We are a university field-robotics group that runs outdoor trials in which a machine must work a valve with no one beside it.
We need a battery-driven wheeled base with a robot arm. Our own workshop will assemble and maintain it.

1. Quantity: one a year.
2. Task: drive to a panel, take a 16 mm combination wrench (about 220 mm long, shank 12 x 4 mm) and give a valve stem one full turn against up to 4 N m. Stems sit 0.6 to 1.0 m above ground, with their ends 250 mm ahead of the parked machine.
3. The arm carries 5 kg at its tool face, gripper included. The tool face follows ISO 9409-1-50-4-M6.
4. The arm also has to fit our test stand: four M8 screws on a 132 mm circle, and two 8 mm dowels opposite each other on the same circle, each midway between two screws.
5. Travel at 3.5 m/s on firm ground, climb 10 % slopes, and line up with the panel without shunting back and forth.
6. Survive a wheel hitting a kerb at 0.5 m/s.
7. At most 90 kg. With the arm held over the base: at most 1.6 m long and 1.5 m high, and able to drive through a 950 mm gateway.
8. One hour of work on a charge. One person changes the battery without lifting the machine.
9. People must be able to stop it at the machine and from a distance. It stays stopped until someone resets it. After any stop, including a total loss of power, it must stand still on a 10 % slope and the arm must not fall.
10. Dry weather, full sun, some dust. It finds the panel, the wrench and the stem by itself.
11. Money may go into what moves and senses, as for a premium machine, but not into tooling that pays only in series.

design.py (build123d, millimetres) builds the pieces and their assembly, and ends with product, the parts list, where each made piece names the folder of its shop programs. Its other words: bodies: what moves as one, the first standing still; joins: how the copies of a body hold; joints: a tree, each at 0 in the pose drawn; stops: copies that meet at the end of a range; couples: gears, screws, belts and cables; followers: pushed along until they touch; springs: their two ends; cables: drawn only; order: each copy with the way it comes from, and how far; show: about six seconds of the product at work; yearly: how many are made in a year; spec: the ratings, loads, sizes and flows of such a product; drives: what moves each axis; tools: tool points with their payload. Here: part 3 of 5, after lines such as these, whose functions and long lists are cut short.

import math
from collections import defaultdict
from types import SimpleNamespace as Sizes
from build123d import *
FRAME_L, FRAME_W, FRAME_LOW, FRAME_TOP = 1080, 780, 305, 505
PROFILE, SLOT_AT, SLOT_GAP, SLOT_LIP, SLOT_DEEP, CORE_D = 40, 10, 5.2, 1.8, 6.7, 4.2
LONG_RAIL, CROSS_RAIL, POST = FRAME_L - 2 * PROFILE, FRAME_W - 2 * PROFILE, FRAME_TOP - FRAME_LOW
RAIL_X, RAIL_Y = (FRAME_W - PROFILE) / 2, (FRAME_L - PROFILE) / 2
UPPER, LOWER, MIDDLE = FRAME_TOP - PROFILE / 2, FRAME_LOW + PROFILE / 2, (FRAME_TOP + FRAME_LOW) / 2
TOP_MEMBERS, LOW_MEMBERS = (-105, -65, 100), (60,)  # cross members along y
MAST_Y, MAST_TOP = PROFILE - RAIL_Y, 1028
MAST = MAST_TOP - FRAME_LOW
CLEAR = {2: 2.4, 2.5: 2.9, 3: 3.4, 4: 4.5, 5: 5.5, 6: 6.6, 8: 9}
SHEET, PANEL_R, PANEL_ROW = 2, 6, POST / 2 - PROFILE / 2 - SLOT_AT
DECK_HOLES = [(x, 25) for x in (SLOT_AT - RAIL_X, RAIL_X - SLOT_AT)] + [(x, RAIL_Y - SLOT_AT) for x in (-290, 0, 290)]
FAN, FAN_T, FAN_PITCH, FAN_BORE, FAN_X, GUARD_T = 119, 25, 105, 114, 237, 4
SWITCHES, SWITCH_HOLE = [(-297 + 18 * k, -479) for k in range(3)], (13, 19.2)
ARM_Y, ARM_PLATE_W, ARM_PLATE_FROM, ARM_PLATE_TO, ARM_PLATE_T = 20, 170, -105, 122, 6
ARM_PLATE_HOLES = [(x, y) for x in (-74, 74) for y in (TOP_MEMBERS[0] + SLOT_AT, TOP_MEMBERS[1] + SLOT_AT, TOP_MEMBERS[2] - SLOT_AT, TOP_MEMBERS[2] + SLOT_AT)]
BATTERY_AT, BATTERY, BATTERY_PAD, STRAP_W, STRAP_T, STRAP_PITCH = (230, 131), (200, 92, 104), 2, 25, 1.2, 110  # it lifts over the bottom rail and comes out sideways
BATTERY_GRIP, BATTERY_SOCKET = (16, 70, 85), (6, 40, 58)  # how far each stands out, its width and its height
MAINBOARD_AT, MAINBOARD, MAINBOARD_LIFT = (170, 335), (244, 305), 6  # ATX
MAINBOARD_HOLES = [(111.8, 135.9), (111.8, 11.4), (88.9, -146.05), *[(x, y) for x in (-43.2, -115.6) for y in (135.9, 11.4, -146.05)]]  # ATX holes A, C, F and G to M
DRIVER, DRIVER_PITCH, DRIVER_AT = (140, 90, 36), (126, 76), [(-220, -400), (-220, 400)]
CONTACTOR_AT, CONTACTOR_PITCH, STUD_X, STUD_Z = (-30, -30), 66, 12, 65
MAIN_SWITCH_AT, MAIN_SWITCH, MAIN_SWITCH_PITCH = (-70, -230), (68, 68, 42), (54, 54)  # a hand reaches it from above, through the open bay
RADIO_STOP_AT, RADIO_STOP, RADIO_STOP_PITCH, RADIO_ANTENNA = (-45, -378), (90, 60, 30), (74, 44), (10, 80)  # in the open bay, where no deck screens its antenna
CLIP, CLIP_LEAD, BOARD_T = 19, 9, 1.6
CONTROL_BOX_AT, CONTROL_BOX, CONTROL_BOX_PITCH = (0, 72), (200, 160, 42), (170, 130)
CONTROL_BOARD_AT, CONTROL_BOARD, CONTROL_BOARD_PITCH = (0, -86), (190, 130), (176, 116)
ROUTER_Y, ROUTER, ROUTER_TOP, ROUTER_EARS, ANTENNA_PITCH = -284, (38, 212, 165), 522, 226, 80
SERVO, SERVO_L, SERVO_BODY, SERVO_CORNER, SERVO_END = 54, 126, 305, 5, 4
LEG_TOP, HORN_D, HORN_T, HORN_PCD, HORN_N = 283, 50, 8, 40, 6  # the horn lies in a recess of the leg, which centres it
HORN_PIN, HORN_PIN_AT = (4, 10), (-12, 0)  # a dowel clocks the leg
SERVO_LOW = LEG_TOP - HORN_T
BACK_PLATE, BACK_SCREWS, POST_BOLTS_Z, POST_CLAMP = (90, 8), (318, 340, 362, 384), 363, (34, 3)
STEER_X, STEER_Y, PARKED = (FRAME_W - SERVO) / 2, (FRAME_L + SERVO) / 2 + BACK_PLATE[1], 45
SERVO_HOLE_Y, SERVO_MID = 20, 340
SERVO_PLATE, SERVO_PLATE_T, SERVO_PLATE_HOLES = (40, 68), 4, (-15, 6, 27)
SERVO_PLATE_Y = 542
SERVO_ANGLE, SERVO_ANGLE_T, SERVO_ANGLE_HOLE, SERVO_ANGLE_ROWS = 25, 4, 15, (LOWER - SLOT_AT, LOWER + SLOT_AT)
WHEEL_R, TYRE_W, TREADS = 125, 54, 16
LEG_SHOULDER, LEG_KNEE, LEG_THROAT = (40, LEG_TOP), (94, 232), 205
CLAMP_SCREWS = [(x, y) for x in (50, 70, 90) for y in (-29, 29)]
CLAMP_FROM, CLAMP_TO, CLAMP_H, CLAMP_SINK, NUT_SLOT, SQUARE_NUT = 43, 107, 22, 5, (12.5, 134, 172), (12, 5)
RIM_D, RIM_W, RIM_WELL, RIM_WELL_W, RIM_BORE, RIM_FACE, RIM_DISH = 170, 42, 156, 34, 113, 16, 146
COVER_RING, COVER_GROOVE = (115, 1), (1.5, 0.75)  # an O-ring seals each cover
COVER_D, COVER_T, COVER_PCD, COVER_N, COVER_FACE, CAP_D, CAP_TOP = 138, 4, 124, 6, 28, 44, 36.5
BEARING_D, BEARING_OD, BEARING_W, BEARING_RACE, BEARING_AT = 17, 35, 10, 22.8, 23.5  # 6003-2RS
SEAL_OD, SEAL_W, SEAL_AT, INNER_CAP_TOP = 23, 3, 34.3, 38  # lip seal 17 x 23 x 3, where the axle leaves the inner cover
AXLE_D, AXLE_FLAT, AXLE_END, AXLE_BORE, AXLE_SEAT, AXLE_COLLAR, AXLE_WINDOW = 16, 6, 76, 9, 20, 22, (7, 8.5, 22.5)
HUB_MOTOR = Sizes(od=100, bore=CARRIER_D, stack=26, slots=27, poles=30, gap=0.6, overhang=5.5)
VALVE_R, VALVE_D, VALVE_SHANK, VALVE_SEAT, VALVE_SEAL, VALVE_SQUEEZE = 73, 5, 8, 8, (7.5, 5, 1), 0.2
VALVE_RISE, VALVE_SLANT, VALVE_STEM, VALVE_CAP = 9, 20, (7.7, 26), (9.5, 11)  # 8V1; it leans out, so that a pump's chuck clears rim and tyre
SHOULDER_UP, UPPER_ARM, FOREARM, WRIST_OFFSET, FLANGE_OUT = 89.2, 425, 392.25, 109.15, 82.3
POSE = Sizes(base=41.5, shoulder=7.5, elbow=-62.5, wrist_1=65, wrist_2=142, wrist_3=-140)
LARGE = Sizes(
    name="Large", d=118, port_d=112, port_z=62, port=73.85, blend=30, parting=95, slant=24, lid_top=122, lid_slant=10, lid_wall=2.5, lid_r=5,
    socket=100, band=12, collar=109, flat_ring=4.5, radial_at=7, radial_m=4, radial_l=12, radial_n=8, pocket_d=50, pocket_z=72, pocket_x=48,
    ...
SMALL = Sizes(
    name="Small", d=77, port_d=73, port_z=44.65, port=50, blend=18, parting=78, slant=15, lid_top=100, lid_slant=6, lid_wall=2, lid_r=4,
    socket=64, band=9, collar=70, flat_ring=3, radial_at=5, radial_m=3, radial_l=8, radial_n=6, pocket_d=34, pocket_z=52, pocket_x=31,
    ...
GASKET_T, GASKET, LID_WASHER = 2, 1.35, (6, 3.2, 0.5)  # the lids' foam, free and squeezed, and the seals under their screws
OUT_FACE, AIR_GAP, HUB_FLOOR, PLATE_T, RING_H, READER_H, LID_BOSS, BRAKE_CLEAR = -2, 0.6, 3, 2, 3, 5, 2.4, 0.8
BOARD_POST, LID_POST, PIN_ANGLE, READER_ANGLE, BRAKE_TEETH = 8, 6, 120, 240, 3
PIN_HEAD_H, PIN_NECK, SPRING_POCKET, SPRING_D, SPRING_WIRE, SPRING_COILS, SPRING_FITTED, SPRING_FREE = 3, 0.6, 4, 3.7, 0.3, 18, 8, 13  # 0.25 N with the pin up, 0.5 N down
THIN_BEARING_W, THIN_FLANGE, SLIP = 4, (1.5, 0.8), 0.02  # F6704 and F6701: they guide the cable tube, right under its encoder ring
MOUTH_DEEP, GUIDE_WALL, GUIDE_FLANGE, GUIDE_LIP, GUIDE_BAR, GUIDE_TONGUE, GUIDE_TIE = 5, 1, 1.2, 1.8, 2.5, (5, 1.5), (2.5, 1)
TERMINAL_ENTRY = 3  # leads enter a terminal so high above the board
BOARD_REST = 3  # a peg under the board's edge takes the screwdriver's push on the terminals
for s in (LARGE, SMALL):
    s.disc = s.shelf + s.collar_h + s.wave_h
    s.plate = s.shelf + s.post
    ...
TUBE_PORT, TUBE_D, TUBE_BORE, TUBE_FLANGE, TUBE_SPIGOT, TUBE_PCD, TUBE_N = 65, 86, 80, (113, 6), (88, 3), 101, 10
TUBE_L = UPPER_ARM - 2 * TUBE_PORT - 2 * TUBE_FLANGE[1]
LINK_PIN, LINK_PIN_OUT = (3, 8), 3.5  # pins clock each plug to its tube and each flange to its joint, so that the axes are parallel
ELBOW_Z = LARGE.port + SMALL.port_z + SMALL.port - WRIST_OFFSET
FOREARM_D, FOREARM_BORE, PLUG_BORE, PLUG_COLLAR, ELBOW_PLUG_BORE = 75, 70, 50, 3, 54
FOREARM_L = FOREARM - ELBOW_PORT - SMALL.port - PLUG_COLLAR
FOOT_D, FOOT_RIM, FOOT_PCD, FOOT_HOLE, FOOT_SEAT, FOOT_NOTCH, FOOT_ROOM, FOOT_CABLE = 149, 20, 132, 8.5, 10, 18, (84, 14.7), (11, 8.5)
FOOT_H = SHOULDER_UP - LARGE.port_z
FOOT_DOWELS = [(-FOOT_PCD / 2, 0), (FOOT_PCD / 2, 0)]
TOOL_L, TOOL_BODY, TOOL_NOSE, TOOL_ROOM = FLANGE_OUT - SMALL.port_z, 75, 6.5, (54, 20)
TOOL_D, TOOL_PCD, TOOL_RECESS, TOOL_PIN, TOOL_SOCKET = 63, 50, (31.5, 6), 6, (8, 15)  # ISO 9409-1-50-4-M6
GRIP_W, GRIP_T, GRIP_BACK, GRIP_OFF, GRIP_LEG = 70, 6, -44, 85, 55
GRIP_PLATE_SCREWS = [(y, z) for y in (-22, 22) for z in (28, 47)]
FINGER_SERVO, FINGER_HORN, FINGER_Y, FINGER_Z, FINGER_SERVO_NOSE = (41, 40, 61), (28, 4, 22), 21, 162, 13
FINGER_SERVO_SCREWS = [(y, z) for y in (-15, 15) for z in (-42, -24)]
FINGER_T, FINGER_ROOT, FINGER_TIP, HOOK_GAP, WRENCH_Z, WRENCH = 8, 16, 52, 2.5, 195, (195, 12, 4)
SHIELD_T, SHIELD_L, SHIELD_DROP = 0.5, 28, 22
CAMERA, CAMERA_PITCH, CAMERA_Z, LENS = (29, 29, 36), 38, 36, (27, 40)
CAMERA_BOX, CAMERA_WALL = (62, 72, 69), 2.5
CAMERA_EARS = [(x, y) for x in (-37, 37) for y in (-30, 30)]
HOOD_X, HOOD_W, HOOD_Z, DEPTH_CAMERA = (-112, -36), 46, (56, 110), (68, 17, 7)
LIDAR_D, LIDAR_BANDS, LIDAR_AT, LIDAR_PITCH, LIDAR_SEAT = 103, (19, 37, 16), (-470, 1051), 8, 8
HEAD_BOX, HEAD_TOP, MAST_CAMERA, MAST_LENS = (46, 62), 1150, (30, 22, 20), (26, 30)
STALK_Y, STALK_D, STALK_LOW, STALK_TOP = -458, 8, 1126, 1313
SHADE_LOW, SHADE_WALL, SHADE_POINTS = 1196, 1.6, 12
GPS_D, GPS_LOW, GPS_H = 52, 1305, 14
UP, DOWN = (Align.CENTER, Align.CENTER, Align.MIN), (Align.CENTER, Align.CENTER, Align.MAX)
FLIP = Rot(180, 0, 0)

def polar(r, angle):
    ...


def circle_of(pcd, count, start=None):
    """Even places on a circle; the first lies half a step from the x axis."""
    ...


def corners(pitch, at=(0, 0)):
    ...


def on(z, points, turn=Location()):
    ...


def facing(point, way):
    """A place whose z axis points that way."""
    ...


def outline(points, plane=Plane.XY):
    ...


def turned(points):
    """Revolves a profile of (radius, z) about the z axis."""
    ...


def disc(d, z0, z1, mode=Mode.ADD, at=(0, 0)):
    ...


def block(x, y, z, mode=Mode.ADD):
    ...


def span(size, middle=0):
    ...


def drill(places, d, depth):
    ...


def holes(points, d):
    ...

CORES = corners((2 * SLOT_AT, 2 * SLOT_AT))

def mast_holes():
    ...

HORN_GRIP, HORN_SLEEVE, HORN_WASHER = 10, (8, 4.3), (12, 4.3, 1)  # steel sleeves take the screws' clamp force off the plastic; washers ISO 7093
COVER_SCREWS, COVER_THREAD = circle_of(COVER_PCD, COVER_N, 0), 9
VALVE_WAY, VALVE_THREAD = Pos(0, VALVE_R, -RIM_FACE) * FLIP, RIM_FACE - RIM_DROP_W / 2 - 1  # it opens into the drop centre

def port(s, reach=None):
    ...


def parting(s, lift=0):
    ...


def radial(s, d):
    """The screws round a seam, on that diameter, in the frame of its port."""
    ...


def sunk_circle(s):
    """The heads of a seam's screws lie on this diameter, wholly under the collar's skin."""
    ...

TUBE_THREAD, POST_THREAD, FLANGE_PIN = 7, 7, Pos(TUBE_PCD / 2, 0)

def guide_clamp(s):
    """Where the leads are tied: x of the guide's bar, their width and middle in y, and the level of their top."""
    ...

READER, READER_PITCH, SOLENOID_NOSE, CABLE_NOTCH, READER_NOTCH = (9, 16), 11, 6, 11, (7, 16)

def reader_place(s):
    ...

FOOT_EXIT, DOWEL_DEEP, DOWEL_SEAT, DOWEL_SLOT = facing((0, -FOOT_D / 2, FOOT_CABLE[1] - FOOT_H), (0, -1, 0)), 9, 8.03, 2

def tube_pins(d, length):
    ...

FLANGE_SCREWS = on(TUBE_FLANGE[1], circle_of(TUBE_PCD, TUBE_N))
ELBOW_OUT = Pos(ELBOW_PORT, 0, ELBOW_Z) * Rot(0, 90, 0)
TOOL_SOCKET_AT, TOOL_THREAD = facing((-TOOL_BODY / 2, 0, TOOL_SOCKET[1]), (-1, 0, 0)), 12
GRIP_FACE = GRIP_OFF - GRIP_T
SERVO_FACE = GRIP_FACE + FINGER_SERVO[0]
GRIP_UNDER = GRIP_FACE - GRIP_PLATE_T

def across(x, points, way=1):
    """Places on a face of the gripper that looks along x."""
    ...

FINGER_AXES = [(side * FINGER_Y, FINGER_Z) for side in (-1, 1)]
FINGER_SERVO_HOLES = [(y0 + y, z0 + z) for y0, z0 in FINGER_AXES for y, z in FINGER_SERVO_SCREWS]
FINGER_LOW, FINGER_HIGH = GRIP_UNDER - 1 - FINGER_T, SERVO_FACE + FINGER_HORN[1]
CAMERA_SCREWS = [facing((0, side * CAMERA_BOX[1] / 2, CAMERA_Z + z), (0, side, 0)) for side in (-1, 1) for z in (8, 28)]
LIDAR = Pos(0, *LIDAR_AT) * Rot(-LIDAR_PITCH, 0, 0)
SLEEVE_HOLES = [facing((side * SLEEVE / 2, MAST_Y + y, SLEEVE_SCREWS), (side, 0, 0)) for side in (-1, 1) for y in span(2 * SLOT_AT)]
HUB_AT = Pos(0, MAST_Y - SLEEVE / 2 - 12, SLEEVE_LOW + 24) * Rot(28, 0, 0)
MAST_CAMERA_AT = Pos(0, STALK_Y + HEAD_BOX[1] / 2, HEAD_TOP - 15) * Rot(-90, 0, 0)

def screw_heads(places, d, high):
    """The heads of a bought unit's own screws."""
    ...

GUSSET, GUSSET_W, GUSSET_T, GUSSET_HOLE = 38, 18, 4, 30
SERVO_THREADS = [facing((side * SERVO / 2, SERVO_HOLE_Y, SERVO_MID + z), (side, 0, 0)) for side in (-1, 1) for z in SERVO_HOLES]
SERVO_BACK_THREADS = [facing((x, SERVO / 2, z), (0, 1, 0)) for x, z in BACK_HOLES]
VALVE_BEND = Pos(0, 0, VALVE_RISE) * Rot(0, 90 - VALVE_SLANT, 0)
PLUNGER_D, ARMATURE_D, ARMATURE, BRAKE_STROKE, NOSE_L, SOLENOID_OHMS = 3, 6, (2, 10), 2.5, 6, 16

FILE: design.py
def make_tool_socket():
    with BuildPart() as socket:
        turned([(0, -10), (TOOL_SOCKET[0] / 2, -10), (TOOL_SOCKET[0] / 2, 0), (5, 0), (5, 2), (4, 2), (4, 8), (3, 8), (3, 3), (0, 3)])
    return socket.part


# Units of the gripper and the mast
def make_finger_servo():
    high, wide, long = FINGER_SERVO
    with BuildPart() as case:
        block(span(wide), (FINGER_SERVO_NOSE - long, FINGER_SERVO_NOSE), (0, high))
        chamfer(case.edges().filter_by(Axis.Z), 2)
        drill([Pos(0, 0, high)], 10.4, 5)
        drill(on(0, FINGER_SERVO_SCREWS, FLIP), 2.5, 6)
    return case.part


def make_finger_horn():
    with BuildPart() as horn:
        disc(FINGER_HORN[0], 0.3, FINGER_HORN[1])
        disc(10, -4.7, 1)
        drill(on(FINGER_HORN[1], circle_of(FINGER_HORN[2], 4)), 2.5, FINGER_HORN[1])
    return horn.part


def make_wrench():
    length, wide, thick = WRENCH
    with BuildPart() as wrench:
        with BuildSketch():
            with Locations((length / 2 + 2, 0)):
                Rectangle(length - 4, wide)
            with Locations((3, 0)):
                Circle(18)
            with Locations((length, 0)):
                Circle(12.5)
                RegularPolygon(9.3, 12, mode=Mode.SUBTRACT)
            with Locations((-6, 0)):
                RectangleRounded(30, 16.2, 5, mode=Mode.SUBTRACT)
        extrude(amount=thick / 2, both=True)
    return wrench.part


def make_stereo_camera():
    with BuildPart() as camera:
        Box(*CAMERA, align=UP)
        disc(LENS[0], CAMERA[2], CAMERA[2] + LENS[1])
        drill([Pos(0, 0, CAMERA[2] + LENS[1])], LENS[0] - 6, 3)
        drill(CAMERA_THREADS, 3, 4.5)
    return camera.part


CAMERA_THREADS = [facing((0, CAMERA[1] / 2, z), (0, 1, 0)) for z in (8, 28)]


def make_box(size, radius=2, threads=(), m=4):
    """A closed unit that stands on z = 0, with tapped holes in its base."""
    with BuildPart() as unit:
        with BuildSketch():
            RectangleRounded(*size[:2], radius)
        extrude(amount=size[2])
        if threads:
            drill(on(0, threads, FLIP), m, 7)
    return unit.part


def make_lidar_base():
    with BuildPart() as base:
        disc(LIDAR_D, 0, LIDAR_BANDS[0])
        drill([FLIP], 6.35, 7)  # 1/4-20 UNC
    return base.part


def make_lidar_window():
    with BuildPart() as window:
        disc(LIDAR_D - 2, 0, LIDAR_BANDS[1])
    return window.part


def make_lidar_cap():
    with BuildPart() as cap:
        disc(LIDAR_D, 0, LIDAR_BANDS[2])
        fillet(cap.edges().sort_by(Axis.Z)[-1], 3)
    return cap.part


def make_mast_camera():
    with BuildPart() as camera:
        Box(*MAST_CAMERA, align=DOWN)
        disc(MAST_LENS[0], 0, MAST_LENS[1])
        drill([Pos(0, 0, MAST_LENS[1])], MAST_LENS[0] - 6, 3)
    return camera.part


def make_gps_antenna():
    with BuildPart() as antenna:
        disc(GPS_D, 2, GPS_H)
        fillet(antenna.edges().filter_by(GeomType.CIRCLE), 5.5)
        disc(14, 0, 3)
        drill([FLIP], STALK_D + 0.1, STALK_TOP - GPS_LOW)
    return antenna.part


# Units in the box
def make_fan():  # frame and rotor are drawn as one
    with BuildPart() as fan:
        with BuildSketch():
            RectangleRounded(FAN, FAN, 6)
            holes([(0, 0)], FAN_BORE)
            holes(corners((FAN_PITCH, FAN_PITCH)), 4.3)
        extrude(amount=FAN_T)
        disc(42, 0, FAN_T - 1)
        with PolarLocations(0, 2, 45, 180):  # struts
            Box(FAN_BORE + 2, 5, 3, align=UP)
        with Locations(*[Rot(0, 0, k * 360 / 7) * Pos(37, 0, 14) * Rot(32, 0, 0) for k in range(7)]):  # blades
            Box(36, 26, 1.4)
    return fan.part


def make_fan_guard():
    with BuildPart() as guard:
        with BuildSketch():
            RectangleRounded(FAN, FAN, 6)
            for d in range(FAN_BORE - 2, 30, -14):
                Circle(d / 2, mode=Mode.SUBTRACT)
                Circle(d / 2 - 4.8)
            with PolarLocations(0, 2, 45, 180):
                Rectangle(FAN_BORE + 2, 3)
            holes(corners((FAN_PITCH, FAN_PITCH)), CLEAR[4])
        extrude(amount=GUARD_T)
    return guard.part


def make_stop_body():
    with BuildPart() as body:
        turned([(0, -13), (11, -13), (11, 0), (14.5, 0), (14.5, 13), (9.2, 13), (9.2, 4), (0, 4)])
    return body.part


def make_stop_head():
    with BuildPart() as head:
        disc(33, 17, 27)
        fillet(head.edges().sort_by(Axis.Z)[-1], 5)
        disc(18, 8, 17)
    return head.part


def make_rocker():  # case and rocker are drawn as one
    w, l = SWITCH_HOLE
    with BuildPart() as rocker:
        block(span(w - 0.2), span(l - 0.2), (-14, 0))
        block(span(w + 2), span(l + 2), (0, 2))
        extrude(outline([(-7.5, 2), (7.5, 2), (7.5, 7), (0, 4.5), (-7.5, 3.5)], Plane.YZ), 5, both=True)
        for k in (-1, 1):  # sprung barbs
            extrude(outline([(k * (l / 2 - 0.1), -SHEET), (k * (l / 2 + 0.4), -SHEET), (k * (l / 2 - 0.1), -8)], Plane.YZ), 3, both=True)
    return rocker.part


ROUTER_HOLES = [facing((SHEET, y, UPPER - SLOT_AT - ROUTER_TOP), (1, 0, 0)) for y in span(ROUTER_EARS)]


def make_router():  # drawn with its wall bracket as one
    t, l, h = ROUTER
    with BuildPart() as router:
        extrude(outline([(0, 0), (0, -h), (t - 18, -h), (t, -40), (t, -8), (t - 8, 0)], Plane.XZ), l / 2, both=True)
        block((0, SHEET), span(ROUTER_EARS + 14), span(20, UPPER - SLOT_AT - ROUTER_TOP))
        drill(ROUTER_HOLES, CLEAR[5], SHEET)
        for k in range(5):  # vents
            block((t - 2, t), span(l - 40), span(2.5, -13 - 5.5 * k), Mode.SUBTRACT)
    return router.part


def make_router_antenna():
    with BuildPart() as antenna:
        disc(11, 0, 14)
        for z, x, w, t in ((13, 0, 12, 9), (32, 5, 28, 10), (172, 42, 15, 7)):
            with BuildSketch(Plane.XY.offset(z)):
                with Locations((x, z / 12)):
                    RectangleRounded(t, w, 3)
        loft(ruled=True)
    return antenna.part


def make_junction_box():
    with BuildPart() as box:
        with BuildSketch():
            with Locations((0, -32)):
                RectangleRounded(40, 42, 7)
        extrude(amount=26)
        with BuildSketch(Plane.XY.offset(19)) as seam:  # the lid and its screws
            with Locations((0, -32)):
                Rectangle(44, 46)
                RectangleRounded(38.8, 40.8, 6.4, mode=Mode.SUBTRACT)
        extrude(seam.sketch, 0.8, mode=Mode.SUBTRACT)
        drill(on(26, corners((29, 31), (0, -32))), 6, 3)
        screw_heads(on(23, corners((29, 31), (0, -32))), 5, 1.5)
        block(span(14), (-12, 7), (0, SHEET))
        drill([Pos(0, 0, SHEET)], CLEAR[5], SHEET)
    return box.part


def make_mainboard():
    with BuildPart() as board:
        Box(*MAINBOARD, BOARD_T, align=UP)
        drill(on(BOARD_T, MAINBOARD_HOLES), CLEAR[3], BOARD_T)
        block((88, MAINBOARD[0] / 2), (-128, -14), (BOARD_T, 36))  # ports
        for k in range(4):  # memory
            block(span(4, -50 - 10 * k), (-135, 0), (BOARD_T, 34))
        for k in range(4):  # card slots
            block((-10, 80), span(8, 30 + 28 * k), (BOARD_T, 12))
        block((-90, -40), (50, 100), (BOARD_T, 12))
    return board.part


def make_cooler():
    with BuildPart() as cooler:
        Box(92, 92, 6, align=UP)
        with GridLocations(8, 0, 12, 1):
            Box(2, 92, 50, align=UP)
        disc(90, 50, 66)
    return cooler.part


def make_control_board():
    with BuildPart() as board:
        Box(*CONTROL_BOARD, BOARD_T, align=UP)
        drill(on(BOARD_T, corners(CONTROL_BOARD_PITCH)), CLEAR[3], BOARD_T)
        for k in range(4):  # terminal blocks
            block(span(30, -57 + 38 * k), (-56, -44), (BOARD_T, 20))
        block((-70, -20), (-10, 40), (BOARD_T, 24))
        for k in range(3):
            disc(18, BOARD_T, 30, at=(10 + 24 * k, 25))
    return board.part


def make_wheel_driver():
    w, l, h = DRIVER
    with BuildPart() as driver:
        Box(w, l, 10, align=UP)
        drill(on(0, corners(DRIVER_PITCH), FLIP), 4, 7)
        block(span(w - 6), span(l - 6), (10, 14))
        for x in (-40, 40):  # terminals of the two motors
            block(span(40, x), (24, 38), (14, 28))
        for k in range(6):
            disc(13, 14, h, at=(-45 + 18 * k, -12))
    return driver.part


def make_contactor():
    with BuildPart() as contactor:
        Box(46, CONTACTOR_PITCH + 14, 8, align=UP)
        disc(44, 8, 58)
        for x in span(2 * STUD_X):
            disc(6, 58, STUD_Z + 5, at=(x, 0))
        drill(on(0, [(0, y) for y in span(CONTACTOR_PITCH)], FLIP), 4, 7)
    return contactor.part


def make_stud_cover():
    with BuildPart() as cover:
        disc(44, 58, STUD_Z + 9)
        disc(41, 58, STUD_Z + 7.5, Mode.SUBTRACT)
        drill([facing((STUD_X, -25, STUD_Z), (0, -1, 0)), facing((-25, 0, STUD_Z), (-1, 0, 0))], 9, 18)
    return cover.part


def make_fuse_block(size, pitch, rows):
    w, l, h = size
    with BuildPart() as fuses:
        Box(w, l, h - 12, align=UP)
        drill(on(0, corners(pitch), FLIP), 4, 7)
        with GridLocations(36, 20, 2, rows):
            Box(19, 5, h, align=UP)
    return fuses.part


def make_main_switch():
    with BuildPart() as switch:
        add(make_box(MAIN_SWITCH, 6, corners(MAIN_SWITCH_PITCH)))
        drill([Pos(0, 0, MAIN_SWITCH[2])], 20.4, 10)
    return switch.part


def make_main_knob():
    top = MAIN_SWITCH[2]
    with BuildPart() as knob:
        disc(20, top - 9.8, top + 1)
        disc(50, top + 0.3, top + 6)
        with BuildSketch(Plane.XY.offset(top + 6)):
            SlotOverall(48, 13)
        extrude(amount=16)
    return knob.part


def make_radio_stop():
    (w, _, h), (d, length) = RADIO_STOP, RADIO_ANTENNA
    with BuildPart() as receiver:
        add(make_box(RADIO_STOP, 4, corners(RADIO_STOP_PITCH)))
        disc(d, h, h + length, at=(w / 2 - d, -d))
        fillet(receiver.edges().sort_by(Axis.Z)[-1], 3)
    return receiver.part


def make_battery():
    (out, wide, high), end = BATTERY_GRIP, BATTERY[0] / 2
    with BuildPart() as battery:
        add(make_box(BATTERY, 4))
        block((end, end + out), span(wide), span(16, high))  # pull loop
        block((end, end + out - 2), span(wide - 4), span(16, high), Mode.SUBTRACT)
        out, wide, high = BATTERY_SOCKET
        block((end, end + out), span(wide), span(14, high))  # socket for the charger and its balancer
        block((end + 1, end + out), span(wide - 4), span(10, high), Mode.SUBTRACT)
    return battery.part


def make_arm_controller():
    w, l, h = CONTROL_BOX
    with BuildPart() as case:
        add(make_box(CONTROL_BOX, 2, corners(CONTROL_BOX_PITCH)))
        with BuildSketch(Plane.XY.offset(h - 3)) as seam:
            Rectangle(w + 2, l + 2)
            RectangleRounded(w - 1.2, l - 1.2, 1.4, mode=Mode.SUBTRACT)
        extrude(seam.sketch, 0.8, mode=Mode.SUBTRACT)
        screw_heads(on(h, corners((w - 14, l - 14))), 5.5, 1.5)
    return case.part


# Where each copy stands, what it moves with, and when it goes in
AT, BODIES, JOINS, SCREWS = defaultdict(list), defaultdict(list, frame=[]), [], {}
JOINTS, STOPS, SPRINGS, FOLLOWERS, COUPLES, DRIVES, ORDER = [], [], [], [], [], [], []
X, Y, Z = (1, 0, 0), (0, 1, 0), (0, 0, 1)
BACK = (0, 0, -1)


def point(at, *local):
    return [round(v, 3) + 0 for v in (at * Pos(*local) if local else at).position]


def way(at, local=Z):
    return [round(v, 5) + 0 for v in ((at * Pos(*local)).position - at.position).normalized()]


def copy(name, body, at):
    AT[name].append(at)
    BODIES[body].append(f"{name}-{len(AT[name])}")
    return BODIES[body][-1]


def put(steps, names, at=Location(), side=Z, travel=30, **more):
    first = not steps and steps is not MAIN and steps is not MAST_STEPS
    steps.append({"put": list(names), **(more if first or "in_place" in more or "path" in more else {"from": way(at, side), "travel": travel, **more})})


def fit(steps, name, body, at, side=Z, travel=30, to=None, by=None, **more):
    """One copy, brought in along one of its own axes, and joined to another."""
    new = copy(name, body, at)
    put(steps, [new], at, side, travel, **more)
    if to:
        JOINS.append([new, to, by])
    return new


def fit_all(steps, name, body, places, travel=10, side=Z):
    """Copies that come from the same side go in together."""
    sides, names = defaultdict(list), []
    for at in places:
        names.append(copy(name, body, at))
        sides[tuple(round(v, 3) + 0 for v in way(at, side))].append((names[-1], at))
    for together in sides.values():
        put(steps, [name for name, _ in together], together[0][1], side, travel)
    return names


def screw(steps, kind, m, length, body, places, lock="thread lock", travel=0, round_about=None, drop=0):
    """Screws between two flanges come in sideways, from round about that axis; those inside the frame first drop so far."""
    name = f"{kind} screw M{m}x{length}" + (", " + lock if lock else "")
    SCREWS[name] = (kind, m, length)
    if drop:
        return [fit(steps, name, body, at, path=[[travel * v for v in way(at)], [0, 0, drop]]) for at in places]
    if not round_about:
        return fit_all(steps, name, body, places, travel or length + 1)
    for at in places:
        x, y, _ = point(round_about.inverse() * at)
        fit(steps, name, body, at, path=[[(length + 1) * v for v in way(at)], [30 * v for v in way(round_about, (x, y, 0))]])


def group(steps, name, inside, at=Location(), side=Z, travel=60, **more):
    """What was built aside goes in as one."""
    ORDER.append({"group": name, "steps": inside})
    put(steps, ["@" + name], at, side, travel, **more)


def hinge(name, fixed, moves, at, limits=None, **more):
    JOINTS.append({"name": name, "type": "hinge", "on": fixed, "moves": moves, "at": point(at), "axis": way(at), **({"range": limits} if limits else {}), **more})


# The frame. Slot nuts go into their profile before it is screwed in, and their sprung balls keep them in place.
# A rail goes in with its end screws started; their heads slide along the other profile's slots.
PROFILES, MAST_STEPS, MAIN = {}, [], []


def profile(key, name, at, length):
    PROFILES[key] = Sizes(at=at, length=length, name=copy(name, "frame", at), nuts=[], screws=[])


for side in (-1, 1):
    for name, z in (("Top rail", UPPER), ("Bottom rail", LOWER)):
        profile((name, side), name, Plane((side * RAIL_X, 0, z), (side, 0, 0), Y).location, LONG_RAIL)
        profile((z, side * RAIL_Y), "Cross rail", Plane((0, side * RAIL_Y, z), Y, X).location, CROSS_RAIL)
for z, members in ((UPPER, TOP_MEMBERS), (LOWER, LOW_MEMBERS)):
    for y in members:
        profile((z, y), "Cross rail", Plane((0, y, z), Y, X).location, CROSS_RAIL)
CORNERS = {"front right": (1, 1), "front left": (-1, 1), "rear left": (-1, -1), "rear right": (1, -1)}
for sx, sy in CORNERS.values():
    profile(("Post", sx, sy), "Post", Pos(sx * RAIL_X, sy * RAIL_Y, MIDDLE), POST)
profile("Mast", "Mast", Pos(0, MAST_Y, FRAME_LOW + MAST / 2), MAST)


def profile_at(place):
    return next(p for p in PROFILES.values() if all(abs(v) < limit for v, limit in zip(point(p.at.inverse() * place), (PROFILE / 2, PROFILE / 2, p.length / 2))))


def under_far_lips(key, key_holes):
    """Where the heads bear that a key reaches through these holes."""
    return [PROFILES[key].at * p * Pos(0, 0, SLOT_LIP - PROFILE) for p in key_holes]


def slot_screws(steps, places, thick, balls=Z, **more):
    """M5 screws whose heads bear at the places, through that thickness into slot nuts, whose balls lie that way along the profile."""
    for at in places:
        seat = at * Pos(0, 0, -thick - SLOT_LIP)
        rail = profile_at(seat)
        rail.nuts.append(copy("Slot nut", "frame", Plane(seat.position, way(rail.at, balls), way(at)).location))
    screw(steps, "Button", 5, round(thick + 6), "frame", places, **more)


def outward(points, normal):
    return [facing(p, normal) for p in points]


def end_face(sy, off=0):
    return Plane((0, sy * (FRAME_L / 2 + off), MIDDLE), (-sy, 0, 0), (0, sy, 0)).location

def build_corner(corner, sx, sy):
    leg_body, wheel_body, hub, steps = corner + " leg", corner + " wheel", [], []
    base = Pos(sx * STEER_X, sy * STEER_Y, 0)
    steer = base * Rot(0, 0, 180 * (sx > 0) - PARKED * sx * sy)
    axis = steer * Pos(0, 0, WHEEL_R) * Rot(0, 90, 0)
    low = axis * Pos(0, 0, -HUB_MOTOR.stack / 2)

    axle = fit(hub, "Axle", leg_body, axis)
    fit(hub, "Window grommet", leg_body, axis, X, 10, axle, "glue")
    carrier = fit(hub, "Stator carrier", leg_body, axis, BACK, 45, axle, "press")
    stator = [copy(name, leg_body, low) for name in ("Hub motor stator", "Hub motor windings", "Hall board")]
    put(hub, stator, axis, Z, 95)
    JOINS.append([stator[0], carrier, "glue"])
    rings = []
    for turn, travel in ((FLIP, 12), (Location(), 70)):
        at = axis * turn * Pos(0, 0, BEARING_AT)
        inner, outer = copy("Wheel bearing inner ring", leg_body, at), copy("Wheel bearing outer ring", wheel_body, at)
        put(hub, [inner, outer], at, Z, travel)
        JOINS.append([inner, axle, "press"])
        rings.append(outer)
    shell = []
    rim = fit(shell, "Rim", wheel_body, axis)
    magnets = fit(shell, "Hub motor magnet ring", wheel_body, low, Z, 35, rim, "glue")
    fit(shell, "Tyre", wheel_body, axis, to=rim, by="press", in_place="opened")  # levered over the flange by way of the drop centre
    valve = axis * VALVE_WAY * Pos(0, 0, VALVE_SEAL[2] - VALVE_SQUEEZE)
    fit(shell, "Valve seal", wheel_body, axis * VALVE_WAY * Pos(0, 0, -VALVE_SQUEEZE / 2), Z, 10)
    fit(shell, "Tyre valve", wheel_body, valve, Z, 15)  # with thread sealant
    fit(shell, "Valve cap", wheel_body, valve * VALVE_BEND * Pos(0, 0, VALVE_STEM[1]), Z, 10)
    for turn in (FLIP, Location()):
        fit(shell, "Cover O-ring", wheel_body, axis * turn * Pos(0, 0, RIM_FACE - COVER_GROOVE[1] / 2), Z, 10)
    fit(shell, "Outer cover", wheel_body, axis * FLIP, Z, 20, rings[0], "press")
    screw(shell, "Countersunk", 4, 12, wheel_body, [axis * FLIP * p for p in on(RIM_FACE + COVER_T, COVER_SCREWS)])
    group(hub, corner + " rim", shell, axis, BACK, 70)
    lid = []
    cover = fit(lid, "Inner cover", wheel_body, axis, to=rings[1], by="press")
    fit(lid, "Shaft seal", wheel_body, axis * Pos(0, 0, SEAL_AT), BACK, 25, cover, "press")
    group(hub, corner + " inner cover", lid, axis, Z, 80)
    screw(hub, "Countersunk", 4, 12, wheel_body, [axis * p for p in on(RIM_FACE + COVER_T, COVER_SCREWS)])
    fit(hub, "Axle bush", leg_body, axis * Pos(0, 0, AXLE_END), Z, 15, axle, "press")

    case = base * Rot(0, 0, 90 + 90 * sy)
    servo, horn = copy("Steering servo", "frame", case), copy("Steering horn", leg_body, steer)
    put(steps, [servo, horn])
    fit(steps, "Dowel 4x10", leg_body, steer * Pos(*HORN_PIN_AT, SERVO_LOW - HORN_PIN[1] / 2), BACK, 10, horn, "glue")  # no press force goes through the servo's gears
    seats, sleeved = [steer * p for p in on(SERVO_LOW - HORN_GRIP, circle_of(HORN_PCD, HORN_N), FLIP)], []
    leg = fit(sleeved, "Leg", leg_body, steer)
    JOINS.extend([name, leg, "glue"] for name in fit_all(sleeved, "Horn sleeve", leg_body, [at * FLIP for at in seats], 15))
    group(steps, corner + " sleeved leg", sleeved, steer, BACK, 20)
    fit_all(steps, "Washer M4", leg_body, seats, SERVO_LOW - LEG_THROAT)
    screw(steps, "Cap", 4, 16, leg_body, [at * Pos(0, 0, HORN_WASHER[2]) for at in seats])
    for y in (-1, 1):
        fit_all(steps, "Square nut M5", leg_body, [steer * p for p in on(NUT_SLOT[1], CLAMP_SCREWS) if p.position.Y * y > 0], 15, (0, y, 0))
    group(steps, corner + " hub motor", hub, steer, BACK, 40)
    under = WHEEL_R - AXLE_FLAT - CLAMP_H
    fit(steps, "Black axle clamp" if corner == "rear right" else "Axle clamp", leg_body, steer * Pos(0, 0, under), BACK, 20)
    screw(steps, "Cap", 5, 40, leg_body, [steer * p for p in on(under + CLAMP_SINK, CLAMP_SCREWS, FLIP)])
    plate = Plane((sx * (FRAME_W / 2 + (SERVO_PLATE_T if sx != sy else 0)), sy * SERVO_PLATE_Y, SERVO_MID), (0, sy, 0), (sy, 0, 0)).location
    fit(steps, "Servo plate", "frame", plate, (0, 0, sx * sy), 10)
    fit(steps, "Mirrored servo angle" if sx == sy else "Servo angle", "frame", Plane((sx * (STEER_X - SERVO / 2), sy * FRAME_L / 2, SERVO_MID), (-sx, 0, 0), (0, 0, -sx * sy)).location, X, 10)
    screw(steps, "Cap", 3, 10, "frame", [case * p * Pos(0, 0, SERVO_PLATE_T) for p in SERVO_THREADS])
    thick = BACK_PLATE[1]
    fit(steps, "Servo back plate", "frame", Plane((sx * STEER_X, sy * (FRAME_L + thick) / 2 + sx * thick / 2, 0), (sx, 0, 0), (0, -sx, 0)).location, (0, 0, sx * sy), 30)
    screw(steps, "Countersunk", 3, 14, "frame", [case * p * Pos(0, 0, thick) for p in SERVO_BACK_THREADS])
    inside = Plane((sx * RAIL_X, sy * (RAIL_Y - PROFILE / 2), POST_BOLTS_Z), X, (0, -sy, 0)).location
    sleeves = fit_all(MAIN, "Post sleeve", "frame", [inside * p for p in on(0, CORES, FLIP)], PROFILE + 5)
    JOINS.extend([name, PROFILES["Post", sx, sy].name, "glue"] for name in sleeves)
    group(MAIN, corner + " corner", steps, Location(), (0, sy, 0), 40)
    fit(MAIN, "Post clamp plate", "frame", inside, Z, 10)
    screw(MAIN, "Cap", 5, 50, "frame", [inside * p for p in on(POST_CLAMP[1], CORES)])
    slot_screws(MAIN, outward([(sx * (FRAME_W / 2 + SERVO_PLATE_T), sy * (RAIL_Y + SLOT_AT), SERVO_MID + z) for z in SERVO_PLATE_HOLES], (sx, 0, 0)), SERVO_PLATE_T, BACK)  # balls down, clear of the sleeves
    slot_screws(MAIN, outward([(sx * (STEER_X - SERVO / 2 - SERVO_ANGLE_HOLE), sy * (FRAME_L / 2 + SERVO_ANGLE_T), z) for z in SERVO_ANGLE_ROWS], (0, sy, 0)), SERVO_ANGLE_T)

    straight = PARKED * sx * sy
    hinge(corner + " steering", "frame", leg_body, base * Pos(0, 0, SERVO_LOW), [straight - 90, straight + 90])
    hinge(corner + " wheel", leg_body, wheel_body, axis)
    DRIVES.append({"joint": corner + " steering", "by": [servo, horn], "rated": 44, "peak": 44, "speed": 180})
    DRIVES.append({"joint": corner + " wheel", "by": [stator[0], magnets], "rated": 8, "peak": 18, "speed": 1830})
    return Sizes(base=base, case=case, steer=steer, axis=axis, leg=leg_body, sx=sx, sy=sy, straight=straight)


# The arm. Each joint has the frame of its housing and the frame of its output, both at its seam.
OUT, HOUSING = {}, {}
OUT[1] = Pos(0, ARM_Y, FRAME_TOP + ARM_PLATE_T + FOOT_H)
HOUSING[1] = OUT[1] * Rot(0, 0, POSE.base)
OUT[2] = HOUSING[1] * port(LARGE)
HOUSING[2] = OUT[2] * Rot(0, 0, 180 + POSE.shoulder)
HOUSING[3] = HOUSING[2] * Pos(UPPER_ARM, 0, 0) * Rot(0, 0, 180)
OUT[3] = HOUSING[3] * Rot(0, 0, -POSE.elbow)
ELBOW = OUT[3] * FLIP
HOUSING[4] = ELBOW * Pos(FOREARM, 0, ELBOW_Z - SMALL.port_z) * Rot(0, 0, 180)
OUT[4] = HOUSING[4] * Rot(0, 0, POSE.wrist_1)
HOUSING[5] = OUT[4] * port(SMALL).inverse()
OUT[5] = HOUSING[5] * Rot(0, 0, POSE.wrist_2)
HOUSING[6] = OUT[5] * port(SMALL).inverse()
OUT[6] = HOUSING[6] * Rot(0, 0, -POSE.wrist_3)
TOOL = OUT[6] * FLIP
HAND = TOOL * Pos(0, 0, TOOL_L)
LINKS = ["frame", "shoulder link", "upper arm", "forearm", "wrist 1 link", "wrist 2 link", "hand"]
# Name, sizes, housing, the links of its housing and of its output
AXES = {1: ("base", LARGE, "Base housing", 1, 0), 2: ("shoulder", LARGE, "Arm housing", 2, 1), 3: ("elbow", LARGE, "Arm housing", 2, 3),
        4: ("wrist 1", SMALL, "Wrist housing", 3, 4), 5: ("wrist 2", SMALL, "Wrist housing", 4, 5), 6: ("wrist 3", SMALL, "Wrist housing", 5, 6)}


def posts(k, z):
    return [HOUSING[k] * Rot(0, 0, a) * Pos(AXES[k][1].post_r, 0, z) for a in AXES[k][1].posts]


def build_joint(k):
    """A joint module up to its encoder plate."""
    name, s, shell, inside, outside = AXES[k]
    at, out, link, driven, spin, size, steps = HOUSING[k], OUT[k], LINKS[inside], LINKS[outside], name + " rotor", s.name + " ", []
    level = lambda z, frame=at: frame * Pos(0, 0, z)
    housing = fit(steps, shell, link, at)
    stator = [copy(size + part, link, level(s.shelf - s.stack)) for part in ("motor stator", "motor windings")]
    put(steps, stator, at, Z, 90)
    JOINS.append([stator[0], housing, "glue"])
    gear = [copy(size + "reducer housing", link, at), copy(size + "reducer output", driven, out), copy(size + "reducer input shaft", spin, at)]
    put(steps, gear, at, BACK, 60)
    screw(steps, "Cap", s.gear_m, s.flange_l, link, [at * p for p in on(s.seat - s.flange_t, circle_of(s.flange_pcd, s.gear_n), FLIP)])
    if shell == "Arm housing":
        fit(steps, "Dowel 3x8", link, at * port(s, TUBE_PORT) * FLANGE_PIN * Pos(0, 0, LINK_PIN_OUT - LINK_PIN[1]), Z, 10, housing, "press")

    rotor = []
    rotor_hub = fit(rotor, size + "rotor hub", spin, at)
    magnets = fit(rotor, size + "motor rotor", spin, level(s.shelf - s.stack), BACK, 20, rotor_hub, "glue")
    washer = fit(rotor, size + "wave washer", spin, level(s.disc - s.wave_h), Z, 20)
    star = fit(rotor, size + "brake disc", name + " brake disc", level(s.disc), Z, 20)
    fit(rotor, size + "circlip", spin, level(s.disc + s.disc_t), Z, 20, rotor_hub, "snap")
    fit(rotor, size + "motor encoder ring", spin, level(s.ring), Z, 10, rotor_hub, "glue")
    pin, catch, plunger = at * Pos(*polar(s.pin_r, PIN_ANGLE)), name + " brake pin", name + " brake plunger"
    spring = fit(steps, "Brake spring", link, level(s.spring, pin), Z, 30)
    bolt = fit(steps, "Large brake pin" if s is LARGE else "Brake pin", catch, level(s.pin_top, pin), Z, 35)
    group(steps, name + " rotor", rotor, at, Z, 90)
    screw(steps, "Cap", s.in_m, s.in_l, spin, [at * p for p in on(s.in_end + HUB_FLOOR, circle_of(s.in_pcd, 4))])

    fit_all(steps, f"Standoff M3x{s.post}", link, posts(k, s.shelf))
    fit(steps, size + "wire guard", link, level(s.shelf), Z, 50)
    deck, reader = [], at * reader_place(s)
    plate = fit(deck, size + "encoder plate", link, level(s.plate))
    rings = [copy(size + "tube bearing " + ring, body, level(s.plate + PLATE_T + THIN_FLANGE[1] - THIN_BEARING_W)) for ring, body in (("outer ring", link), ("inner ring", driven))]
    put(deck, rings, at, Z, 10)
    JOINS.append([rings[0], plate, "press"])
    fit(deck, "Motor encoder reader", link, level(s.plate - READER_H, reader), BACK, 10)
    fit(deck, "Output encoder reader", link, level(s.plate + PLATE_T, reader), Z, 10)
    screw(deck, "Cap", 2, 10, link, [reader * Pos(0, y, s.plate + PLATE_T + READER_H) for y in span(READER_PITCH)])
    solenoid = [copy(size + part, body, level(s.plate + PLATE_T, pin)) for part, body in (("brake solenoid", link), ("brake plunger", plunger))]
    put(deck, solenoid, at, Z, 20)
    fit(deck, "Solenoid lock nut", link, at * Rot(0, 0, PIN_ANGLE) * Pos(s.pin_r, 0, s.plate) * FLIP, Z, 20)
    fit(deck, "Board rest", link, at * Pos(s.plate_d / 2 - CABLE_NOTCH - BOARD_REST / 2, 0, s.plate + PLATE_T), Z, 10, plate, "glue")
    group(steps, name + " encoder plate", deck, at, Z, 60)
    fit_all(steps, f"Standoff M3x{BOARD_POST}", link, posts(k, s.plate + PLATE_T))

    hinge(name, LINKS[k - 1], LINKS[k], at, [-360, 360])
    hinge(spin, link, spin, at)
    hinge(name + " brake slip", spin, name + " brake disc", at, holds_by=[washer, star])
    stroke = {"type": "slide", "on": link, "at": point(level(s.pin_top, pin)), "axis": way(at), "range": [0, BRAKE_STROKE]}
    JOINTS.extend([{"name": name + " brake", "moves": plunger, **stroke, "holds_by": solenoid}, {"name": catch, "moves": catch, **stroke}])  # holds only while it has power
    FOLLOWERS.append({"joint": catch, "between": [bolt, solenoid[1]], "toward": 1})
    STOPS.extend({"joint": name + " brake", "at": end, "between": solenoid[::-1]} for end in (0, BRAKE_STROKE))
    SPRINGS.append({"copy": spring, "from": [link, point(level(s.spring, pin))], "to": [catch, point(level(s.spring + SPRING_FITTED, pin))]})
    COUPLES.append({"follows": spin, "drive": name, "ratio": 100 if inside > outside else -100, "between": [gear[2], gear[1]], "unit": True})
    DRIVES.append({"joint": name, "by": [stator[0], magnets], "rated": 119 if s is LARGE else 11, "peak": 150 if s is LARGE else 28, "speed": 180, "brake": True})
    return Sizes(steps=steps, housing=housing)


def finish_joint(steps, k, housing):
    """Output hub, cable tube and board. In the base joint the foot takes the hub's place."""
    name, s, _, inside, outside = AXES[k]
    at, out, link, driven, size = HOUSING[k], OUT[k], LINKS[inside], LINKS[outside], s.name + " "
    level = lambda z, frame=at: frame * Pos(0, 0, z)
    if k > 1:
        hub = fit(steps, size + "output hub", driven, out, BACK, 10)
        screw(steps, "Cap", s.gear_m, s.out_l, driven, [out * p for p in on(s.out_sink - s.band, circle_of(s.out_pcd, s.gear_n), FLIP)])
    else:
        stand = []
        hub = fit(stand, "Arm foot", driven, out)
        screw(stand, "Cap", 8, 25, driven, [out * p for p in on(FOOT_SEAT - FOOT_H, circle_of(FOOT_PCD, 4))])
        fit(stand, "Foot grommet", driven, out * FOOT_EXIT, Z, 15, hub, "press")
        fit(stand, "Large flat ring", driven, level(-s.flat_ring, out), to=hub, by="press", in_place="opened")  # stretched over the collar
        group(steps, "foot", stand, out, BACK, 15)
        screw(steps, "Cap", 4, 16, driven, [out * p for p in on(FOOT_ROOM[1] - FOOT_H, circle_of(s.out_pcd, s.gear_n), FLIP)], travel=35)
    spindle = []
    tube = fit(spindle, size + "cable tube", driven, out)
    fit(spindle, size + "output encoder ring", driven, level(s.out_ring, out), Z, 10, tube, "glue")
    group(steps, name + " cable tube", spindle, at, Z, 115)  # with thread lock
    fit(steps, size + "cable bush", driven, level(-s.band, out) * FLIP, Z, 25, tube, "press")
    board = fit(steps, size + "drive board", link, level(s.board), Z, 45)
    guide, (x, _, y, _) = fit(steps, size + "cable guide", link, level(s.top), Z, 45, board, "glue"), guide_clamp(s)
    fit(steps, size + "lead tie", link, at * Plane((x - 2, y, s.top + TERMINAL_ENTRY + GUIDE_TONGUE[1] / 2), Y, X).location, to=guide, by="tie", in_place="tied")
    fit_all(steps, f"Standoff M3x{LID_POST}", link, posts(k, s.board + BOARD_T))
    fit(steps, size + "lid gasket", link, at * parting(s).location, way(parting(s).location.inverse()), 60, housing, "glue")


def close_seam(steps, s, at, link, seat):
    """The screws round a port, and the two rings that cover them."""
    screw(steps, "Countersunk", s.radial_m, s.radial_l, link, [at * p for p in radial(s, sunk_circle(s))], travel=40)
    fit(steps, s.name + " wear ring", link, at * Pos(0, 0, -s.band), to=seat, by="clamp", in_place="opened")  # clips on by its own spring, and is drawn without its slit
    fit(steps, s.name + " flat ring", link, at * Pos(0, 0, -s.flat_ring), to=seat, by="press", in_place="opened")  # stretched over the housing


def close_joint(steps, k):
    _, s, _, inside, _ = AXES[k]
    fit(steps, s.name + " lid", LINKS[inside], HOUSING[k], Z, 60)
    fit_all(steps, "Lid sealing washer", LINKS[inside], posts(k, s.lid_seat + LID_BOSS), 40)
    screw(steps, "Button", 3, 6, LINKS[inside], posts(k, s.lid_seat + LID_BOSS + LID_WASHER[2]), lock=None, travel=40)  # their nylon washers hold them


def build_link(name, link, at, d, length, ends):
    """A tube with its pins, and with both ends glued in: (name, place, the side that it comes from)."""
    steps = []
    tube = fit(steps, name, link, at)
    for mouth in tube_pins(d, length):
        fit(steps, "Dowel 3x8", link, at * mouth * Pos(0, 0, -LINK_PIN[1]), Z, 10, tube, "press")
    for end, place, side in ends:
        fit(steps, end, link, place, side, 30, tube, "glue")
    return steps


def build_arm():
    """The leads are drawn from joint to joint as these are put together, and the lids go on last. Only wrist 3 is closed beforehand, with its leads in."""
    arm, joints = [], {k: build_joint(k) for k in AXES}
    modules = {k: joint.steps for k, joint in joints.items()}
    for k in range(2, 7):
        finish_joint(modules[k], k, joints[k].housing)
    close_joint(modules[6], 6)
    group(arm, "base joint", modules[1])
    group(arm, "shoulder joint", modules[2], OUT[2], Z, 20)
    close_seam(arm, LARGE, OUT[2], LINKS[1], joints[1].housing)
    finish_joint(arm, 1, joints[1].housing)  # only now: the foot would be in the way of the shoulder's lowest screws
    flanges = [HOUSING[k] * port(LARGE, TUBE_PORT) for k in (2, 3)]
    tube = flanges[0] * Pos(0, 0, TUBE_FLANGE[1])
    group(arm, "upper arm tube", build_link("Upper arm tube", LINKS[2], tube, TUBE_D, TUBE_L, [("Tube flange", at, BACK) for at in flanges]), tube, Z, 10)
    screw(arm, "Button", 4, 12, LINKS[2], [flanges[0] * p for p in FLANGE_SCREWS], round_about=tube)
    group(arm, "elbow joint", modules[3], tube, Z, 10)
    screw(arm, "Button", 4, 12, LINKS[2], [flanges[1] * p for p in FLANGE_SCREWS], round_about=tube)
    near, far = ELBOW * ELBOW_OUT, HOUSING[4] * port(SMALL)
    group(arm, "forearm tube", build_link("Forearm tube", LINKS[3], near, FOREARM_D, FOREARM_L, [("Elbow", ELBOW, (-1, 0, 0)), ("Tube end", far, BACK)]), ELBOW, Z, 20)
    close_seam(arm, LARGE, OUT[3], LINKS[3], "Elbow-1")
    group(arm, "wrist 1 joint", modules[4], near, Z, 15)
    close_seam(arm, SMALL, far, LINKS[3], joints[4].housing)
    for k in (5, 6):
        group(arm, f"wrist {k - 3} joint", modules[k], OUT[k - 1], BACK, 15)
        close_seam(arm, SMALL, OUT[k - 1], LINKS[k - 1], joints[k].housing)
    end = []
    flange = fit(end, "Tool flange", "hand", TOOL)
    fit(end, "Tool converter", "hand", TOOL * Pos(0, 0, TOOL_ROOM[1]) * FLIP, Z, 25, flange, "glue")
    group(arm, "tool flange", end, TOOL, Z, 15)
    close_seam(arm, SMALL, OUT[6], "hand", flange)
    fit(arm, "Tool socket", "hand", TOOL * TOOL_SOCKET_AT, Z, 15)
    for k in range(1, 6):
        close_joint(arm, k)

    base, stand = Pos(0, ARM_Y, FRAME_TOP), []
    plate = fit(stand, "Arm plate", "frame", base)
    for x, y in FOOT_DOWELS:
        fit(stand, "Dowel 8x14", "frame", base * Pos(x, y), Z, 20, plate, "press")
    group(MAIN, "arm stand", stand, travel=20)
    slot_screws(MAIN, on(FRAME_TOP + ARM_PLATE_T, ARM_PLATE_HOLES), ARM_PLATE_T)
    fit(MAIN, "Deck", "frame", Pos(0, 0, FRAME_TOP), Z, 45)
    slot_screws(MAIN, on(FRAME_TOP + SHEET, DECK_HOLES), SHEET)
    group(MAIN, "arm", arm, travel=30)
    for x, y in circle_of(FOOT_PCD, 4):  # by way of the box's open sides
        fit(MAIN, "Nut M8", "frame", base * Pos(x, y) * FLIP, path=[[0, 0, -POST / 2], [math.copysign(FRAME_W / 2, x), 0, 0]])


def flat_on(x, y=0, z=0):
    """A place on the gripper whose z axis runs along the fingers' pivots."""
    return HAND * Plane((x, y, z), Y, X).location


def build_gripper():
    hand = []
    fit(hand, "Gripper plate", "hand", flat_on(GRIP_UNDER))
    units = []
    for y, z in FINGER_AXES:
        finger = "right finger" if y > 0 else "left finger"
        units.append((copy("Finger servo", "hand", flat_on(GRIP_FACE, y, z)), copy("Finger horn", finger, flat_on(SERVO_FACE, y, z))))
        put(hand, units[-1], HAND, X, 10)
        hinge(finger, "hand", finger, flat_on(SERVO_FACE, y, z) * (FLIP if y > 0 else Location()), [-3, 45])  # below 0 they close on thinner wrenches than this one
        DRIVES.append({"joint": finger, "by": list(units[-1]), "rated": 1.5, "peak": 6, "speed": 370})
    screw(hand, "Cap", 2.5, 10, "hand", [HAND * p for p in across(GRIP_UNDER, FINGER_SERVO_HOLES, -1)])
    fit(hand, "Servo shield", "hand", flat_on(SERVO_FACE + SHIELD_T - SHIELD_DROP, 0, FINGER_Z + FINGER_SERVO_NOSE - FINGER_SERVO[2] + SHIELD_L / 2), Z, 30, units[0][0], "glue")
    for y, z in FINGER_AXES:
        finger, pivot = "right finger" if y > 0 else "left finger", flat_on(0, y, z)
        if y > 0:
            fit(hand, "Wrench", "hand", HAND * Pos(0, 0, WRENCH_Z), Y, 60)
        fit(hand, finger.capitalize(), finger, pivot, (y, 0, 0), 45)
        screw(hand, "Cap", 2.5, 8, finger, [pivot * p for p in on(FINGER_HIGH + 4.5, circle_of(FINGER_HORN[2], 4))])
        fit(hand, "Finger pivot, thread lock", "hand", pivot * Pos(0, 0, GRIP_UNDER) * FLIP, Z, 20)
    angle = fit(hand, "Gripper angle", "hand", HAND, BACK, 60)
    fit(hand, "Dowel 6x12", "hand", HAND * Pos(TOOL_PCD / 2, 0, -GRIP_T), BACK, 15, angle, "press")
    screw(hand, "Cap", 4, 10, "hand", [HAND * p for p in across(GRIP_OFF, GRIP_PLATE_SCREWS)])
    fit(hand, "Gripper strap", "hand", HAND * Pos((GRIP_UNDER + GRIP_OFF + 5) / 2, 0, 37.5), to=angle, by="tie", in_place="tied")
    group(MAIN, "gripper", hand, HAND, Z, 15)
    screw(MAIN, "Cap", 6, 16, "hand", [HAND * p for p in on(GRIP_T, circle_of(TOOL_PCD, 4))])
    eyes = []
    housing = fit(eyes, "Camera housing", "hand", HAND)
    for y in span(CAMERA_PITCH):
        fit(eyes, "Stereo camera", "hand", HAND * Pos(0, y, CAMERA_Z) * Rot(0, 0, 180 * (y < 0)), BACK, 110)
    screw(eyes, "Button", 3, 6, "hand", [HAND * p for p in CAMERA_SCREWS])
    fit(eyes, "Depth camera", "hand", HAND * Pos(sum(HOOD_X) / 2, 0, HOOD_Z[0] + CAMERA_WALL), Z, 60, housing, "glue")
    group(MAIN, "cameras", eyes, path=[[12 * v for v in way(HAND)], [-120 * v for v in way(HAND, X)]])
    screw(MAIN, "Cap", 3, 10, "hand", [HAND * p for p in on(GRIP_T + 4, CAMERA_EARS)])


def gusset(at, **more):
    fit(MAIN, "Corner bracket", "frame", at, (1, 1, 0), 20)
    slot_screws(MAIN, [at * facing((GUSSET_HOLE, GUSSET_T, 0), Y), at * facing((GUSSET_T, GUSSET_HOLE, 0), X)], GUSSET_T, **more)


def build_mast():
    slot_screws(MAST_STEPS, under_far_lips("Mast", mast_holes()), SLOT_LIP)
    gusset(Plane((SLOT_AT, MAST_Y - PROFILE / 2, FRAME_TOP), (0, -1, 0), (-1, 0, 0)).location)
    head = []
    mount = fit(head, "Lidar mount", "frame", Location())
    lidar = [copy(name, "frame", LIDAR * Pos(0, 0, sum(LIDAR_BANDS[:k]))) for k, name in enumerate(("Lidar base", "Lidar window", "Lidar cap"))]
    put(head, lidar, LIDAR, Z, 10)
    fit(head, "Lidar screw, thread lock", "frame", LIDAR * Pos(0, 0, -LIDAR_SEAT) * FLIP, Z, 60)
    box = fit(head, "Mast camera holder", "frame", Location(), Z, 10, lidar[2], "glue")
    fit(head, "Mast camera", "frame", MAST_CAMERA_AT, Z, 25, box, "glue")
    stalk = fit(head, "Stalk", "frame", Pos(0, STALK_Y, STALK_LOW), Z, 25, box, "glue")
    fit(head, "Sunshade", "frame", Pos(0, STALK_Y, SHADE_LOW), Z, 125, stalk, "glue")
    fit(head, "Satellite antenna", "frame", Pos(0, STALK_Y, GPS_LOW), Z, 15, stalk, "glue")
    fit(head, "Mast junction box", "frame", HUB_AT * Rot(90, 0, 0), Z, 10, mount, "glue")
    group(MAIN, "mast head", head, travel=35)
    slot_screws(MAIN, SLEEVE_HOLES, 4)
    for z in MAST_TIES:
        fit(MAIN, "Mast tie", "frame", Pos(0, MAST_Y, z), to="Mast-1", by="tie", in_place="tied")


MAST_TIES, MAST_BUNDLE = (590, 840, 980), (-13, -PROFILE / 2 - 6.5, 6.5)
